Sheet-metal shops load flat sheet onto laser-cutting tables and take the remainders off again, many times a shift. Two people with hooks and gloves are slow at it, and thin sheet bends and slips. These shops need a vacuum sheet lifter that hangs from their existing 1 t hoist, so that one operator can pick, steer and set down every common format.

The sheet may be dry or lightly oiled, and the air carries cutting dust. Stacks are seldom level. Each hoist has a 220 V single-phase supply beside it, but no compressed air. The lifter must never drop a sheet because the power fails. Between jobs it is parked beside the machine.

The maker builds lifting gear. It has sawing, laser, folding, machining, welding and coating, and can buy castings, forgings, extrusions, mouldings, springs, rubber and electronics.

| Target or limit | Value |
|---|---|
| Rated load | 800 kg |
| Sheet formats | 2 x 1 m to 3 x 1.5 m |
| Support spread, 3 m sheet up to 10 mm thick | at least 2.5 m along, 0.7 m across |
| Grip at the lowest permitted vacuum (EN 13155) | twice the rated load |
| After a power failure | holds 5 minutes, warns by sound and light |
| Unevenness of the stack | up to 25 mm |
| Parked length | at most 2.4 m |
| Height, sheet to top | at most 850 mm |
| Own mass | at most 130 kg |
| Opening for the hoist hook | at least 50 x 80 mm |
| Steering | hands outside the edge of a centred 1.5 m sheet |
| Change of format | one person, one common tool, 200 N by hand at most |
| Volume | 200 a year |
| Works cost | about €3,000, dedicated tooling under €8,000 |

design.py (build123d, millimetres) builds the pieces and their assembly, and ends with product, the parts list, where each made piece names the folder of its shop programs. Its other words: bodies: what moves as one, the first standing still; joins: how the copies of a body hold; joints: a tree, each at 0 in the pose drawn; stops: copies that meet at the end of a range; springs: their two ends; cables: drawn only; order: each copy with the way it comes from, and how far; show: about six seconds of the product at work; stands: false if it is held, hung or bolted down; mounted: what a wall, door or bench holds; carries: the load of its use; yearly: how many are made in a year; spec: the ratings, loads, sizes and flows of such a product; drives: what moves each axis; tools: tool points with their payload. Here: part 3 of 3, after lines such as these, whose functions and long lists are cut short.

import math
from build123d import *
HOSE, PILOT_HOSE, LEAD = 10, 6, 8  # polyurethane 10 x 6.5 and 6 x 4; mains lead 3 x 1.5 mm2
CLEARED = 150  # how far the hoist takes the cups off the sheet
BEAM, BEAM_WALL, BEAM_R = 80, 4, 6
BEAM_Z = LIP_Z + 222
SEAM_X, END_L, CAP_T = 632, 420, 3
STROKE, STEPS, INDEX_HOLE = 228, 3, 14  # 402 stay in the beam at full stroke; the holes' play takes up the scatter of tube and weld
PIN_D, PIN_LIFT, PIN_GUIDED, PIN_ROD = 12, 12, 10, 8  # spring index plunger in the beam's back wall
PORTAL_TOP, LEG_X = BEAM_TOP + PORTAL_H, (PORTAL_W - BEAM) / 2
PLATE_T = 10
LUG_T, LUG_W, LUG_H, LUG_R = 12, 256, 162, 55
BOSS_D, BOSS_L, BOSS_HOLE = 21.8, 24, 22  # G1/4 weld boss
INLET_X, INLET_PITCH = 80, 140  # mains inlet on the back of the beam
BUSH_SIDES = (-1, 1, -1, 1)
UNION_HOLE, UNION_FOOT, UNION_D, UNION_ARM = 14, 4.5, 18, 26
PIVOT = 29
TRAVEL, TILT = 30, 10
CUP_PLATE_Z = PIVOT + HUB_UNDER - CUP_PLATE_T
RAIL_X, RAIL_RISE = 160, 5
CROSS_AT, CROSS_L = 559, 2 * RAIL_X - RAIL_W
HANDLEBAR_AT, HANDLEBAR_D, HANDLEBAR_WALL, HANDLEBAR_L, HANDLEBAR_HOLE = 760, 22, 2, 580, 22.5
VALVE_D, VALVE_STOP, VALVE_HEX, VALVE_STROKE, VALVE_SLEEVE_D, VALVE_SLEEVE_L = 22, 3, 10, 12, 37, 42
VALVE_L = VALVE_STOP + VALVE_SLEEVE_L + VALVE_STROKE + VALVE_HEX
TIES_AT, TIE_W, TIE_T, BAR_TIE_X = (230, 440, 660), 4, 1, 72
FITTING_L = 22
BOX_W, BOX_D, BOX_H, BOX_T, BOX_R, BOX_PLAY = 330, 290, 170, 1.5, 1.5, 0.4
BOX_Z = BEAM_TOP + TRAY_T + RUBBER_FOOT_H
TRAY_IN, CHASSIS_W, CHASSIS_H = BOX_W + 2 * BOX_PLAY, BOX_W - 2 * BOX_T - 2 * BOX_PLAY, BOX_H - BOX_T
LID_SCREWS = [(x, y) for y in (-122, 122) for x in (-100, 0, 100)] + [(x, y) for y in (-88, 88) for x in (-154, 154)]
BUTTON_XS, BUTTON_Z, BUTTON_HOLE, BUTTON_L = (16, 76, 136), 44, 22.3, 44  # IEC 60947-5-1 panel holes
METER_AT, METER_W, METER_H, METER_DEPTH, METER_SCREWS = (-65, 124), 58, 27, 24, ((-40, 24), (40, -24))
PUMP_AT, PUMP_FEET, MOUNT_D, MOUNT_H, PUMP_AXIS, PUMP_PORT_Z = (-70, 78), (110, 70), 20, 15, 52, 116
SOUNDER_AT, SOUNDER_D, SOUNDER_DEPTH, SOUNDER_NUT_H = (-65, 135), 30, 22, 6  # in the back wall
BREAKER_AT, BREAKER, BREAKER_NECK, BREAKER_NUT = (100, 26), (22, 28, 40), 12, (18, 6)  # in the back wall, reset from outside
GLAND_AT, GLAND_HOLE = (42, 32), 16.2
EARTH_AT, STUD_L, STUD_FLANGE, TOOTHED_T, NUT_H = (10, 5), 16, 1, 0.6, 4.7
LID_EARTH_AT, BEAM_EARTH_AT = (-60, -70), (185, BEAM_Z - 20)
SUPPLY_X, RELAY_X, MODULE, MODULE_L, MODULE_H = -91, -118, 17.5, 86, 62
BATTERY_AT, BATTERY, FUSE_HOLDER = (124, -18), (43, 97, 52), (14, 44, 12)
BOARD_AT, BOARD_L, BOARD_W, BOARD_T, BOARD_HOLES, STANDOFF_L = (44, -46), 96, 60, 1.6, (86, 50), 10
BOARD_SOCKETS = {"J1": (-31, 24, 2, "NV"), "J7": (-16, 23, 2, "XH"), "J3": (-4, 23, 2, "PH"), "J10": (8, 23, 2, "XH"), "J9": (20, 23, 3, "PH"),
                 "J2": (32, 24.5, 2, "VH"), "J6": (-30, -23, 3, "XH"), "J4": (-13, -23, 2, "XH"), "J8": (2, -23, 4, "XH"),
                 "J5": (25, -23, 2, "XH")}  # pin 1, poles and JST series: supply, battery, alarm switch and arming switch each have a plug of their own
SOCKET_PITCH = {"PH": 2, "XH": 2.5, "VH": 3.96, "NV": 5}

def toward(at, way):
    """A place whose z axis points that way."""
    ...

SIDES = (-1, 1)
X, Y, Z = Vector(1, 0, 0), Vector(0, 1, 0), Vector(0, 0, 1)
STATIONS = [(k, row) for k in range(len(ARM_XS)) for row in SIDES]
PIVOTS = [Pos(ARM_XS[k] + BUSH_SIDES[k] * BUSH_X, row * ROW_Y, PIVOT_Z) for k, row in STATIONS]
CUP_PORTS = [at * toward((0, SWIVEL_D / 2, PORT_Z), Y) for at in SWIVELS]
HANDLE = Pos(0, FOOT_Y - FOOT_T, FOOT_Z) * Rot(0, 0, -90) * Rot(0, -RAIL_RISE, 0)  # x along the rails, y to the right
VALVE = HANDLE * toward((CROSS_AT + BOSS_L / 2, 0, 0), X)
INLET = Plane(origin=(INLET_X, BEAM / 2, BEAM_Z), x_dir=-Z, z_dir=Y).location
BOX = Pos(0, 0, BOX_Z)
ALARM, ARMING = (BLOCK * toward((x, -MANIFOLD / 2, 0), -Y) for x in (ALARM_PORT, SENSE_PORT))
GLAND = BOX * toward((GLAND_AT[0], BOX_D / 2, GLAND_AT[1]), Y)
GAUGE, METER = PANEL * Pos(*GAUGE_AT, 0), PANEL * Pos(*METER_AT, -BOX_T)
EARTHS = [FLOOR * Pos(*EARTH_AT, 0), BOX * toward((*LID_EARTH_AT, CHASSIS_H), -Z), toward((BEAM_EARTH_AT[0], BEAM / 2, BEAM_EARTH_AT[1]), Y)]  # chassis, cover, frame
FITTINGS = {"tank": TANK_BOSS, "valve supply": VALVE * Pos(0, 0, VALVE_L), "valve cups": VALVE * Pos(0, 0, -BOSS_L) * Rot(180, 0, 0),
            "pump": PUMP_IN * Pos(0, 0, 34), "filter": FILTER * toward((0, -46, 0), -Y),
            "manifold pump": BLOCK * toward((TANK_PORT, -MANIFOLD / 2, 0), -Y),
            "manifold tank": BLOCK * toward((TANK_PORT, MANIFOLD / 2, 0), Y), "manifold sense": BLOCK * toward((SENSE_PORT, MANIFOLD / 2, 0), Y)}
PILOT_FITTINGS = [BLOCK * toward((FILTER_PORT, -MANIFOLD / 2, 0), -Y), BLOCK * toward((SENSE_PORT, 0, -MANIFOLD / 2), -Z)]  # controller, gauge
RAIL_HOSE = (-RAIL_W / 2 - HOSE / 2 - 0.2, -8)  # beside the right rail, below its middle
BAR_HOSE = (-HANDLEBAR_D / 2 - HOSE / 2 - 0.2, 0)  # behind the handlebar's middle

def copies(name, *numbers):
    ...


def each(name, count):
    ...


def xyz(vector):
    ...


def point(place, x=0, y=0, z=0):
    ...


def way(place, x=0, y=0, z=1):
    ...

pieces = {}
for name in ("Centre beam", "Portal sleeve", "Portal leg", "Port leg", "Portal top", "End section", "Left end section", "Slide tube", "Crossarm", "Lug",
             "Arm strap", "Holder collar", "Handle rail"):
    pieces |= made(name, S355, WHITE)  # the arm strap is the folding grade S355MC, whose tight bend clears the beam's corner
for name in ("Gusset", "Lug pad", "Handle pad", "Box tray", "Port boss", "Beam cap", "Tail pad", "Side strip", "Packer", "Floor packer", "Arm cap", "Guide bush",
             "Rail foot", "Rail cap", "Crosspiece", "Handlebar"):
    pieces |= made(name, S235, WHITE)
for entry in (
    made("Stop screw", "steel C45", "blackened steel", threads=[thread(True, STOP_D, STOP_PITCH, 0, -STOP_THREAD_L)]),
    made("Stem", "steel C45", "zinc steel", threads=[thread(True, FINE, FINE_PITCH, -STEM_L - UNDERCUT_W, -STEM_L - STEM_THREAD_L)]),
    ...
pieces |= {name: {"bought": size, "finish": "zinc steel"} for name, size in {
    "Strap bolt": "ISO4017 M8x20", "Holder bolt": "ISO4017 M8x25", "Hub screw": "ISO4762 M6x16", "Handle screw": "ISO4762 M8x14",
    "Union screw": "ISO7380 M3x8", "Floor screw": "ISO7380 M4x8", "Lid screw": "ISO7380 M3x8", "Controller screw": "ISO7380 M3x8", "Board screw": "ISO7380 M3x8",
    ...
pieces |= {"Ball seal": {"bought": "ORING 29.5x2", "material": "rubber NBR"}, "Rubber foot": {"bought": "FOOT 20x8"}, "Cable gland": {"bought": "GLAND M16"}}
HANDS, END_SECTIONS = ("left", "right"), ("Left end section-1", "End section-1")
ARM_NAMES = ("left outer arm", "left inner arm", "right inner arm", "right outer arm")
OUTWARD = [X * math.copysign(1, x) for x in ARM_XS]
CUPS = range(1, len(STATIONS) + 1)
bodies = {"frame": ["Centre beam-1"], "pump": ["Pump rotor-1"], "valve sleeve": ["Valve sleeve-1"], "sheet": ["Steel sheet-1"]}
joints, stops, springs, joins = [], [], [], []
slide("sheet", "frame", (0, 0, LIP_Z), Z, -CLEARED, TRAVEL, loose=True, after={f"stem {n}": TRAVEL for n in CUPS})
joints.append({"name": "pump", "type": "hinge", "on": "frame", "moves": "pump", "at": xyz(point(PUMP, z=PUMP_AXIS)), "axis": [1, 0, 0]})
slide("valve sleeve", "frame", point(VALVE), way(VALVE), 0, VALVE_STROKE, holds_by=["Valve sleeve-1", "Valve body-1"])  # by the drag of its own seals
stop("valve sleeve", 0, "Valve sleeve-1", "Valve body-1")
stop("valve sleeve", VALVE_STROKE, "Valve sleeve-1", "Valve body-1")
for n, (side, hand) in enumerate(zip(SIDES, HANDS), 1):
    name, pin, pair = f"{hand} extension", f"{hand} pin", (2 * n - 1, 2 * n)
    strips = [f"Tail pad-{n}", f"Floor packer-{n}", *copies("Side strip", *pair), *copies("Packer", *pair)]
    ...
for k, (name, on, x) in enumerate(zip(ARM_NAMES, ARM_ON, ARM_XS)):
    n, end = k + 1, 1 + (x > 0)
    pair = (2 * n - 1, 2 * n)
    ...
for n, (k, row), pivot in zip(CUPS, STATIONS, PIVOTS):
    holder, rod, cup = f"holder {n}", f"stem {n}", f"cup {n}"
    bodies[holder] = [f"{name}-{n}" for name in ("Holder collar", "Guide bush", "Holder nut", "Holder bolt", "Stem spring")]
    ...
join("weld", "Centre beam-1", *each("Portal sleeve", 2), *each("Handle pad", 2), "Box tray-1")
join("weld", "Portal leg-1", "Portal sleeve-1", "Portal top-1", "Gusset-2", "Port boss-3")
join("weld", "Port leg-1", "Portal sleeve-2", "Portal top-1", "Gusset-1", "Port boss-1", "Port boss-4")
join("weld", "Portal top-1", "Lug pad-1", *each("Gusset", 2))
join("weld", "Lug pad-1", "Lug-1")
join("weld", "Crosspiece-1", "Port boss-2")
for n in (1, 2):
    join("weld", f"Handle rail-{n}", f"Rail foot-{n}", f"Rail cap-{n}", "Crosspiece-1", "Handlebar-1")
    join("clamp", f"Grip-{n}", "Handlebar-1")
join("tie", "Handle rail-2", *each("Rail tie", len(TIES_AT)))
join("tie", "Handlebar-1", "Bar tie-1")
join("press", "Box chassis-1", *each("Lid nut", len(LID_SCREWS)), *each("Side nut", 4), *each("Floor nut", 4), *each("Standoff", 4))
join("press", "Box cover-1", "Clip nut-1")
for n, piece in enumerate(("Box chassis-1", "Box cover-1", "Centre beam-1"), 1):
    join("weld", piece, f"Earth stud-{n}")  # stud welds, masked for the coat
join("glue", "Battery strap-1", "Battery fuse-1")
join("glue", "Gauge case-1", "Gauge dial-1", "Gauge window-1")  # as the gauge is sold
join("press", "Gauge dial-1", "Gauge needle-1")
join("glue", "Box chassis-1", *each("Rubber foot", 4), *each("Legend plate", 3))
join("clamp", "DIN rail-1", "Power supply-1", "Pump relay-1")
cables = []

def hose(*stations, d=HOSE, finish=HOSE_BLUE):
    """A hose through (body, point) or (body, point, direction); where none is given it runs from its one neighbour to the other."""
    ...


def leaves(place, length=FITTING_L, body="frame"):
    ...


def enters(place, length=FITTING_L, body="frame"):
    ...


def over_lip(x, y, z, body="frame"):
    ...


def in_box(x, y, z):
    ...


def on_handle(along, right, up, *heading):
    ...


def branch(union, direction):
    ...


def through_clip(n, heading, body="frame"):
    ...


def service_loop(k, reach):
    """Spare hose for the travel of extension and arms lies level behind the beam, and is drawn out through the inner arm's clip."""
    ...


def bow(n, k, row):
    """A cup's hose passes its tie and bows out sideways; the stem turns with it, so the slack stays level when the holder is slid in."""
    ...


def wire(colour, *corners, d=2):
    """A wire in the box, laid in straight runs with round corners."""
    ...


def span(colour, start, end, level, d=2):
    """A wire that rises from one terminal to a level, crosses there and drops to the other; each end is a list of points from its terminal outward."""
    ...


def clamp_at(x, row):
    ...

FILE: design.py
def socket(name, pin):
    x, y, _, series = BOARD_SOCKETS[name]
    return [(BOARD_AT[0] + x + (pin - 1) * SOCKET_PITCH[series], BOARD_AT[1] + y, STANDOFF_L + BOARD_T)]


def behind(button, x, z=0):
    return [(BUTTON_XS[button] + x, BUTTON_L - BOX_D / 2 + out, BUTTON_Z + z) for out in (0, 12 - z)]


def controller_pin(pin):
    return [(METER_AT[0] - 20 + 5 * pin, BOX_T + METER_DEPTH - BOX_D / 2 + out, METER_AT[1] - 18) for out in (0, 12)]


def pump_pin(x):
    return [(PUMP_AT[0] - 35 + x, PUMP_AT[1] - 52 - out, BOX_T + MOUNT_H + PUMP_AXIS + 38) for out in (0, 14)]


def switch_pin(switch, x):
    at = point(switch, z=42) - point(BOX)
    return [(at.X + x, at.Y - out, at.Z) for out in (0, 10)]


def sounder_pin(x):
    return [(SOUNDER_AT[0] + x, BOX_D / 2 - SOUNDER_DEPTH - out, SOUNDER_AT[1]) for out in (0, 18)]


def breaker_pin(x, z, y):
    return [(BREAKER_AT[0] + x, depth, BREAKER_AT[1] + z) for depth in (BOX_D / 2 - BOX_T - BREAKER[2], y)]


def battery_pole(side):
    return [(BATTERY_AT[0] + side * 16, BATTERY_AT[1] + 38, BOX_T + BATTERY[2] + 6)]


def fuse_end(side):
    return [(BATTERY_AT[0], BATTERY_AT[1] + side * (FUSE_HOLDER[1] / 2 + out), 2 * BOX_T + BATTERY[2] + FUSE_HOLDER[2] / 2) for out in (0, 8)]


def core(x, z, y):
    return [(GLAND_AT[0] + x, BOX_D / 2 - 8, GLAND_AT[1] + z), (GLAND_AT[0] + x, y, GLAND_AT[1] + z)]


RAIL_SIDE, ALONG = (RAIL_X + RAIL_HOSE[0], RAIL_HOSE[1]), (1, 0, 0)
hose(leaves(FITTINGS["filter"]), (*in_box(178, 252, 119), X), (*in_box(218, 212, 127), -Y), in_box(190, 90, 136), through_clip(2, -Y), over_lip(201, -103, 406),
     over_lip(250, -106, 384), over_lip(280, -108, 330), over_lip(240, -140, 275), over_lip(168, -190, 264), over_lip(139, -234, 246),
     on_handle(TIES_AT[0], *RAIL_SIDE, ALONG), on_handle(TIES_AT[1], *RAIL_SIDE, ALONG), on_handle(CROSS_AT, RAIL_SIDE[0] - 3, -28, ALONG),
     on_handle(TIES_AT[2], *RAIL_SIDE, ALONG), on_handle(HANDLEBAR_AT + BAR_HOSE[0], BAR_TIE_X, 0, (0, -1, 0)), enters(FITTINGS["valve supply"]))
hose(leaves(FITTINGS["valve cups"]), on_handle(390, 0, -22), on_handle(150, 30, -48), enters(branch(0, -Y), UNION_ARM))
for k in (1, 2):  # with a bight behind the beam for the arm's travel
    bight = [(100, 25, 168), (135, 110, 166), (145, 190, 166), (205, 240, 164), (265, 190, 162), (275, 110, 162), (325, 25, 154)]
    hose(leaves(branch(0, OUTWARD[k]), UNION_ARM), *[over_lip(out * OUTWARD[k].X, y, z) for out, y, z in bight], enters(branch(k + 1, -OUTWARD[k]), UNION_ARM, ARM_NAMES[k]))
hose(*service_loop(1, 280), over_lip(-570, 20, 86, ARM_NAMES[1]), over_lip(-612, -75, 62, ARM_NAMES[1]), over_lip(-655, -180, 58, ARM_NAMES[0]),
     over_lip(-715, -195, 62, ARM_NAMES[0]), over_lip(-742, -128, 82, ARM_NAMES[0]), (*over_lip(-734, -42, 112, ARM_NAMES[0]), Y), enters(branch(1, X), UNION_ARM, ARM_NAMES[0]))
hose(*service_loop(2, 410), over_lip(548, 5, 92, ARM_NAMES[2]), over_lip(590, -85, 74, ARM_NAMES[2]), over_lip(660, -122, 68, ARM_NAMES[3]),
     over_lip(748, -104, 80, ARM_NAMES[3]), (*over_lip(804, -42, 108, ARM_NAMES[3]), Y), enters(branch(4, X), UNION_ARM, ARM_NAMES[3]))
for n, (k, row), port in zip(CUPS, STATIONS, CUP_PORTS):
    hose(leaves(branch(k + 1, Y * row), UNION_ARM, ARM_NAMES[k]), *bow(n, k, row), enters(port, body=f"stem {n}"))
hose(leaves(branch(0, Y), UNION_ARM), over_lip(15, 140, 180), over_lip(65, 215, 260), over_lip(78, 222, 352), enters(FITTINGS["manifold sense"]))
hose(leaves(FITTINGS["manifold tank"]), over_lip(108, 225, 374), over_lip(160, 275, 352), over_lip(230, 245, 338), over_lip(255, 150, 328), enters(FITTINGS["tank"]))
hose(leaves(FITTINGS["pump"]), (*in_box(42, -60, 130), X), (*in_box(104, 10, 122), Y), enters(FITTINGS["manifold pump"]))
hose(leaves(PILOT_FITTINGS[0]), in_box(134, 25, 128), in_box(85, -35, 152), in_box(-20, -60, 150), enters(METER * toward((20, 14, -METER_DEPTH), -Z), 14), d=PILOT_HOSE)
hose(leaves(PILOT_FITTINGS[1]), (*in_box(80, 97, 44), -Y), in_box(90, 45, 70), in_box(88, -25, 102), enters(GAUGE * Rot(180, 0, 0), 44), d=PILOT_HOSE)
hose(leaves(INLET * toward((0, -42, 34), -Y), 16), over_lip(195, 120, 222), over_lip(175, 220, 222), over_lip(100, 280, 240), over_lip(46, 240, 295), enters(GLAND, 25), enters(GLAND, -8),
     d=LEAD, finish="white plastic")

LUG_AT = STUD_FLANGE + TOOTHED_T + NUT_H  # ring terminals lie between the two nuts; they are not drawn
EARTH_TOP, LID_LUG = BOX_T + LUG_AT, CHASSIS_H - LUG_AT
wire("brown", *core(-2, 1, 84), *breaker_pin(5, 7, 84)[::-1], d=2.5)
wire("blue", *core(2, 1, 92), *breaker_pin(-5, 7, 92)[::-1], d=2.5)
wire("green", *core(0, -2, 50), (EARTH_AT[0] + 24, EARTH_AT[1] + 14, EARTH_TOP), (EARTH_AT[0] + 4, EARTH_AT[1] + 2, EARTH_TOP), d=2.5)
wire("green", (EARTH_AT[0] - 4.5, EARTH_AT[1], EARTH_TOP), (-30, EARTH_AT[1], EARTH_TOP), (-30, EARTH_AT[1], 85), *pump_pin(10)[::-1], d=2.5)
wire("green", (EARTH_AT[0] - 2, EARTH_AT[1] - 4, EARTH_TOP), (-16, -6, EARTH_TOP), (-16, -6, 100), (-145, -6, 120), (-145, -100, 120), (-85, -100, 140),
     (-85, -30, 146), (-115, -30, 152), (-115, LID_EARTH_AT[1], LID_LUG), (LID_EARTH_AT[0] - 4.5, LID_EARTH_AT[1], LID_LUG), d=2.5)  # with slack to lift the cover clear
wire("green", *[(x, BEAM / 2 + y, z - BOX_Z) for x, y, z in ((INLET_X + 20, 14, BEAM_Z - 22), (INLET_X + 20, 14, BEAM_Z - 38), (BEAM_EARTH_AT[0], LUG_AT, BEAM_Z - 38),
                                                              (BEAM_EARTH_AT[0], LUG_AT, BEAM_EARTH_AT[1] - 4.5))], d=2.5)
for colour, x, lane, clamp, level in (("brown", 5, 0, -10, 68), ("blue", -5, 5, 10, 62)):  # mains keeps to the floor and the rear row of terminals
    low = BREAKER_AT[1] - 7
    span(colour, [*breaker_pin(x, -7, 70 + lane), (29 - lane, 70 + lane, low), (29 - lane, 16 + lane, low), (SUPPLY_X + clamp, 16 + lane, low)], clamp_at(SUPPLY_X + clamp, 1), level)
span("brown", clamp_at(SUPPLY_X - 6, 1), clamp_at(RELAY_X + 4, 1), 74)
span("blue", clamp_at(SUPPLY_X + 6, 1), pump_pin(0), 82)
span("brown", clamp_at(RELAY_X - 4, 1), pump_pin(-10), 77)

for pin, colour, side in ((1, "red", 1), (2, "black", -1)):
    span(colour, clamp_at(SUPPLY_X + 5 * side, -1), socket("J1", pin), 70 + 2 * pin, d=1.8)
    span(colour, clamp_at(RELAY_X + 4 * side, -1), socket("J7", pin), 75 + 2 * pin, d=1.6)
    span(colour, switch_pin(ALARM, -4 * side), socket("J3", pin), 84 + 2 * pin, d=1.4)
    span(colour, switch_pin(ARMING, -4 * side), socket("J9", pin), 90 + 2 * pin, d=1.4)
    span(colour, sounder_pin(4 * side), socket("J10", pin), 149 + 2 * pin, d=1.6)
    span(colour, behind(0, -4 * side), socket("J4", pin), 58 + 2 * pin, d=1.6)
    span(colour, behind(2, -4 * side), socket("J5", pin), 64 + 2 * pin, d=1.6)
for pin, colour in enumerate(("yellow", "black", "red"), 1):
    span(colour, controller_pin(pin), socket("J6", pin), 88 + 2 * pin, d=1.6)
for pin, (colour, x, z) in enumerate((("red", -5, 4), ("orange", 5, 4), ("violet", -5, -4), ("black", 5, -4)), 1):
    span(colour, behind(1, x, z), socket("J8", pin), 70 + 2 * pin, d=1.6)
span("red", battery_pole(1), fuse_end(1), 74, d=1.8)
span("red", fuse_end(-1), socket("J2", 1), 76, d=1.8)
span("black", battery_pole(-1), socket("J2", 2), 70, d=1.8)


# ---------------------------------------------------------------- order of assembly
def put(names, side=None, travel=30, **more):
    return {"put": [names] if isinstance(names, str) else names, **({"from": xyz(side), "travel": travel} if side else {}), **more}


def group(name, *steps):
    return {"group": name, "steps": list(steps)}


def fitting(name):
    return put(f"Hose fitting-{list(FITTINGS).index(name) + 1}", way(FITTINGS[name]), 12)


def earth_terminal(n):
    return [put(name, way(EARTHS[n - 1]), 20) for name in (f"Toothed washer-{n}", *copies("Earth nut", 2 * n - 1, 2 * n))]


# Hub, stop, end, handle and pump-mount screws and the holder stops go in with medium thread lock; pipe threads with sealant.
# Stems, balls and the telescope's running faces take lithium grease.
RAIL_WAY = way(HANDLE, 1, 0, 0)
order = [put("Centre beam-1"), put("Portal sleeve-1", -X, 450), put("Portal sleeve-2", X, 450), put(each("Handle pad", 2), -Y), put("Earth stud-3", Y),
         put("Box tray-1", Z),
         group("portal", put("Portal top-1"), put("Portal leg-1", -Z, 100), put("Port leg-1", -Z, 100), put(each("Gusset", 2), -Y, 60), put("Lug pad-1", Z), put("Lug-1", Z),
               put(copies("Port boss", 1, 3, 4), Y)),
         put("@portal", Z, 60)]
for k, name in enumerate(ARM_NAMES):
    n = k + 1
    order.append(group(name, put(f"Crossarm-{n}"), put(f"Arm cap-{2 * n - 1}", -Y), put(f"Arm cap-{2 * n}", Y), put(f"Arm strap-{n}", Z), put(copies("Strap nut", 2 * n - 1, 2 * n), Y)))
order += [put(f"@{ARM_NAMES[k]}", OUTWARD[k], 260) for k in (1, 2)]
for n, (side, hand) in enumerate(zip(SIDES, HANDS), 1):
    order += [group(f"{hand} slide", put(f"Slide tube-{n}"), put([f"Tail pad-{n}", *copies("Packer", 2 * n - 1, 2 * n)], Z), put(f"Floor packer-{n}", -Z),
                    put(f"Side strip-{2 * n - 1}", Y * -side), put(f"Side strip-{2 * n}", Y * side)),
              group(f"{hand} extension", put(END_SECTIONS[n - 1]), put(f"@{hand} slide", X * -side, 270), put(f"Beam cap-{n}", X * side)),
              put(f"@{hand} extension", X * side, 650), put(copies("Stop screw", 2 * n - 1, 2 * n), Z),
              group(f"{hand} lock", put([f"Lock body-{n}", f"Lock pin-{n}"]), put(f"Lock nut-{n}", -Y)), put(f"@{hand} lock", Y)]
order += [put(f"@{ARM_NAMES[k]}", OUTWARD[k], 370) for k in (0, 3)]
order += [put(each("End screw", 4), Y, 12), put(each("Strap bolt", 8), Y),  # the bolts to 8 N m
          put(copies("Hose clip", 1, 2), -Z), put(copies("Holder stop", *range(1, 2 * len(CUPS), 2)), -Z, 12),
          put(each("Hose cross", 3) + each("Hose tee", 2), -Z), put(each("Union screw", 10), -Z, 15)]
for n, (k, row), port in zip(CUPS, STATIONS, CUP_PORTS):
    side = X * BUSH_SIDES[k]
    order += [group(f"holder {n}", put(f"Holder collar-{n}"), put(f"Guide bush-{n}", side), put(f"Holder nut-{n}", -side)),
              put(f"@holder {n}", Y * row, 130), put(f"Holder stop-{2 * n}", -Z, 12), put(f"Holder bolt-{n}", -side),  # the bolt to 8 N m
              group(f"cup {n}", put(f"Cup plate-{n}"), put(f"Suction cup-{n}", in_place="poured")),  # pressed and vulcanised round its plate
              group(f"swivel {n}", put(f"Swivel-{n}"), put(f"Cup hub-{n}", -Z), put(f"Swivel ball-{n}", -Z), put(f"Ball seal-{n}", -Z), put(f"Ball seat-{n}", -Z),
                    put(f"@cup {n}", -Z), put(copies("Hub screw", *range(4 * n - 3, 4 * n + 1)), -Z), put(f"Stem spring-{n}", Z, 40)),
              put(f"@swivel {n}", -Z, 20), put(f"Stem-{n}", Z, 120),  # to 20 N m, against a rod in the swivel's port
              put(f"Cup fitting-{n}", way(port), 12)]
order += [
    group("pump", put(["Vacuum pump-1", "Pump rotor-1"]), put(each("Pump mount", 4), -Z, 15), put("Check valve-1", -Y, 15), fitting("pump"), put("Silencer-1", -X, 12)),
    group("manifold", put("Manifold-1"), put("Port plug-1", -X, 12), put("Port plug-2", X, 12), put("Alarm switch-1", -Y, 12), put("Arming switch-1", -Y, 12),
          fitting("manifold pump"), put("Pilot fitting-1", -Y, 12), put("Pilot fitting-2", -Z, 12)),
    group("rail gear", put("DIN rail-1"), put("Pump relay-1", X, 120), put("Power supply-1", X, 100)),
    group("cover", put("Box cover-1"), put("Earth stud-2", -Z, 20), put("Clip nut-1", -X, 5), *earth_terminal(2),
          put(each("Carry washer", 2), Z), put("Carrying handle-1", Z), put(each("Carry screw", 2), -Z, 15)),
    group("box", put("Box chassis-1"), put("Earth stud-1", Z, 20), put(each("Lid nut", len(LID_SCREWS)), -Z, 5), put(copies("Side nut", 1, 2), X, 5), put(copies("Side nut", 3, 4), -X, 5),
          put(each("Floor nut", 4), -Z, 5), put(each("Standoff", 4), -Z, 15), put(each("Rubber foot", 4), -Z, 10),
          put(each("Legend plate", 3), -Y, 10), put("Cable gland-1", Y, 15), put("Gland nut-1", -Y, 15),
          put("Circuit breaker-1", -Y, 25), put("Breaker nut-1", Y, 20), put("Sounder-1", Y), put("Sounder nut-1", -Y, 25),
          put("@rail gear", Z, 200), put(copies("Floor screw", 1, 2), Z, 12),
          put("@pump", path=[[15, -20, 0], [0, 0, 180]]), put(each("Mount screw", 4), -Z, 12),
          put("@manifold", path=[[0, -70, 0], [0, 0, 150]]), put(each("Manifold screw", 2), Y, 15), put("Vacuum filter-1", Y, 15), fitting("filter"),
          fitting("manifold tank"), fitting("manifold sense"),  # after the filter, whose bowl swings over their ports as it is screwed in
          *earth_terminal(1), put("Vacuum controller-1", Y, 20), put(each("Controller screw", 2), -Y, 12),
          put(["Gauge case-1", "Gauge dial-1", "Gauge needle-1", "Gauge window-1"], -Y, 50), put("Gauge nut-1", Y, 45),
          put(["Green lamp-1", "Blue lamp-1"], -Y, 50), put(["Power switch-1", "Power button-1"], -Y, 50), put(each("Panel nut", 3), path=[[0, 70, 0], [0, 0, 150]]),
          put("Alarm battery-1", Z, 180), put("Battery strap-1", Z, 180), put(copies("Floor screw", 3, 4), Z, 12), put("Battery fuse-1", Z, 130),
          put("Alarm board-1", Z, 180), put(each("Board screw", 4), Z, 12),
          put("@cover", Z, 180), put(each("Lid screw", len(LID_SCREWS)), Z, 12), put("Hose clip-3", X), put("Clip screw-1", X, 12)),
    put("@box", Y, 320), put(copies("Tray screw", 1, 2), -X, 15), put(copies("Tray screw", 3, 4), X, 15),  # to be opened, it is drawn forward onto the handle
    fitting("tank"), put(each("Drain plug", 2), Y, 12), put("Mains inlet-1", Y), put(each("Inlet screw", 2), Y, 12), *earth_terminal(3),
    group("handle", put("Crosspiece-1"), put("Port boss-2", RAIL_WAY), put("Handle rail-1", -X), put("Handle rail-2", X), put("Handlebar-1", X, 500),
          put(each("Rail foot", 2), Y), put(each("Rail cap", 2), RAIL_WAY)),
    put("@handle", -Y), put(each("Handle screw", 8), -Y, 20),
    *[put([f"Grip-{n}", f"Grip end-{n}", *copies("Grip ring", 2 * n - 1, 2 * n)], X * side, 140) for n, side in enumerate(SIDES, 1)],
    put(["Valve body-1", "Valve sleeve-1"], RAIL_WAY, 15), fitting("valve supply"), fitting("valve cups"),
    put(each("Rail tie", len(TIES_AT)) + ["Bar tie-1"] + each("Arm tie", len(CUPS)), in_place="tied"), put("Steel sheet-1", -Z)]


# ---------------------------------------------------------------- at work
def move(seconds, *settings):
    return {"move": {name: value for names, value in settings for name in names}, "seconds": seconds}


STEMS, HOLDER_NAMES, EXTENSIONS = [f"stem {n}" for n in CUPS], [f"holder {n}" for n in CUPS], [f"{hand} extension" for hand in HANDS]
CUP_TILTS, PINS = [f"cup {n}.tilt" for n in CUPS], [f"{hand} pin" for hand in HANDS]
LANDED = 24
show = [move(0.5, (STEMS + ["sheet"], LANDED)),  # the sheet is set down and the springs take the lifter
        move(0.3, (["valve sleeve"], VALVE_STROKE)),  # the cups are vented
        move(0.3, (STEMS + ["sheet"], 0)), move(0.4, (["sheet"], -CLEARED), (PINS, PIN_LIFT)),
        move(1.1, (EXTENSIONS, STROKE), (ARM_NAMES[1:3], 100), (ARM_NAMES[::3], 150), (HOLDER_NAMES, -190), (CUP_TILTS, TILT)),  # the cups are set to the next sheet
        move(0.2, (PINS, 0)), move(0.2, (PINS, PIN_LIFT)),
        move(1.1, (EXTENSIONS, 0), (ARM_NAMES, 0), (HOLDER_NAMES, 0), (CUP_TILTS, 0)),
        move(0.4, (PINS + ["sheet"], 0)), move(0.3, (STEMS + ["sheet"], LANDED)),  # it lands
        move(0.3, (["valve sleeve"], 0)), move(0.6, (["pump"], 1440)) | {"steady": True}, {"light": True, "seconds": 0.3},  # it grips
        move(0.6, (STEMS + ["sheet"], 0))]  # the stem heads take the load

product = {
    "name": "Telescopic vacuum sheet lifter, 800 kg", "yearly": 200, "pieces": pieces, "bodies": bodies, "joins": joins, "joints": joints, "stops": stops,
    "drives": [{"joint": "pump", "by": ["Vacuum pump-1", "Pump rotor-1"], "rated": 0.9, "peak": 1.8, "speed": 8400}],  # 130 W at the shaft, 1400 rpm
    "springs": springs, "cables": cables, "order": order, "show": show,
    "stands": False, "mounted": ["Lug-1"],  # it hangs from a hoist hook and can swing there
    "tools": [{"on": f"Suction cup-{n}", "at": xyz(point(pivot, z=-PIVOT)), "payload_kg": 100} for n, pivot in zip(CUPS, PIVOTS)],
    "carries": [{"on": each("Cup plate", len(CUPS)), "newtons": 7850}],
    "spec": {"grams": 120000,
             "size": [2 * (SEAM_X + END_L + CAP_T), None, PORTAL_TOP + PLATE_T + LUG_H], "volts": 220, "watts": 230,
             # the 0.9 bar are below the atmosphere
             "flows": [{"of": "air", "bar": 0.9, "in": xyz(point(VALVE, z=-BOSS_L - FITTING_L + 2)), "out": xyz(point(VALVE, z=VALVE_L + FITTING_L - 2)),
                        "open": {"valve sleeve": 0}, "shut": {"valve sleeve": VALVE_STROKE}, "bore": 4},
                       {"of": "air", "bar": 0.9, "in": xyz(point(PIVOTS[0], z=CUP_PLATE_Z - PIVOT + 1)), "out": xyz(point(CUP_PORTS[0], z=FITTING_L - 2)), "bore": 5}]},
}
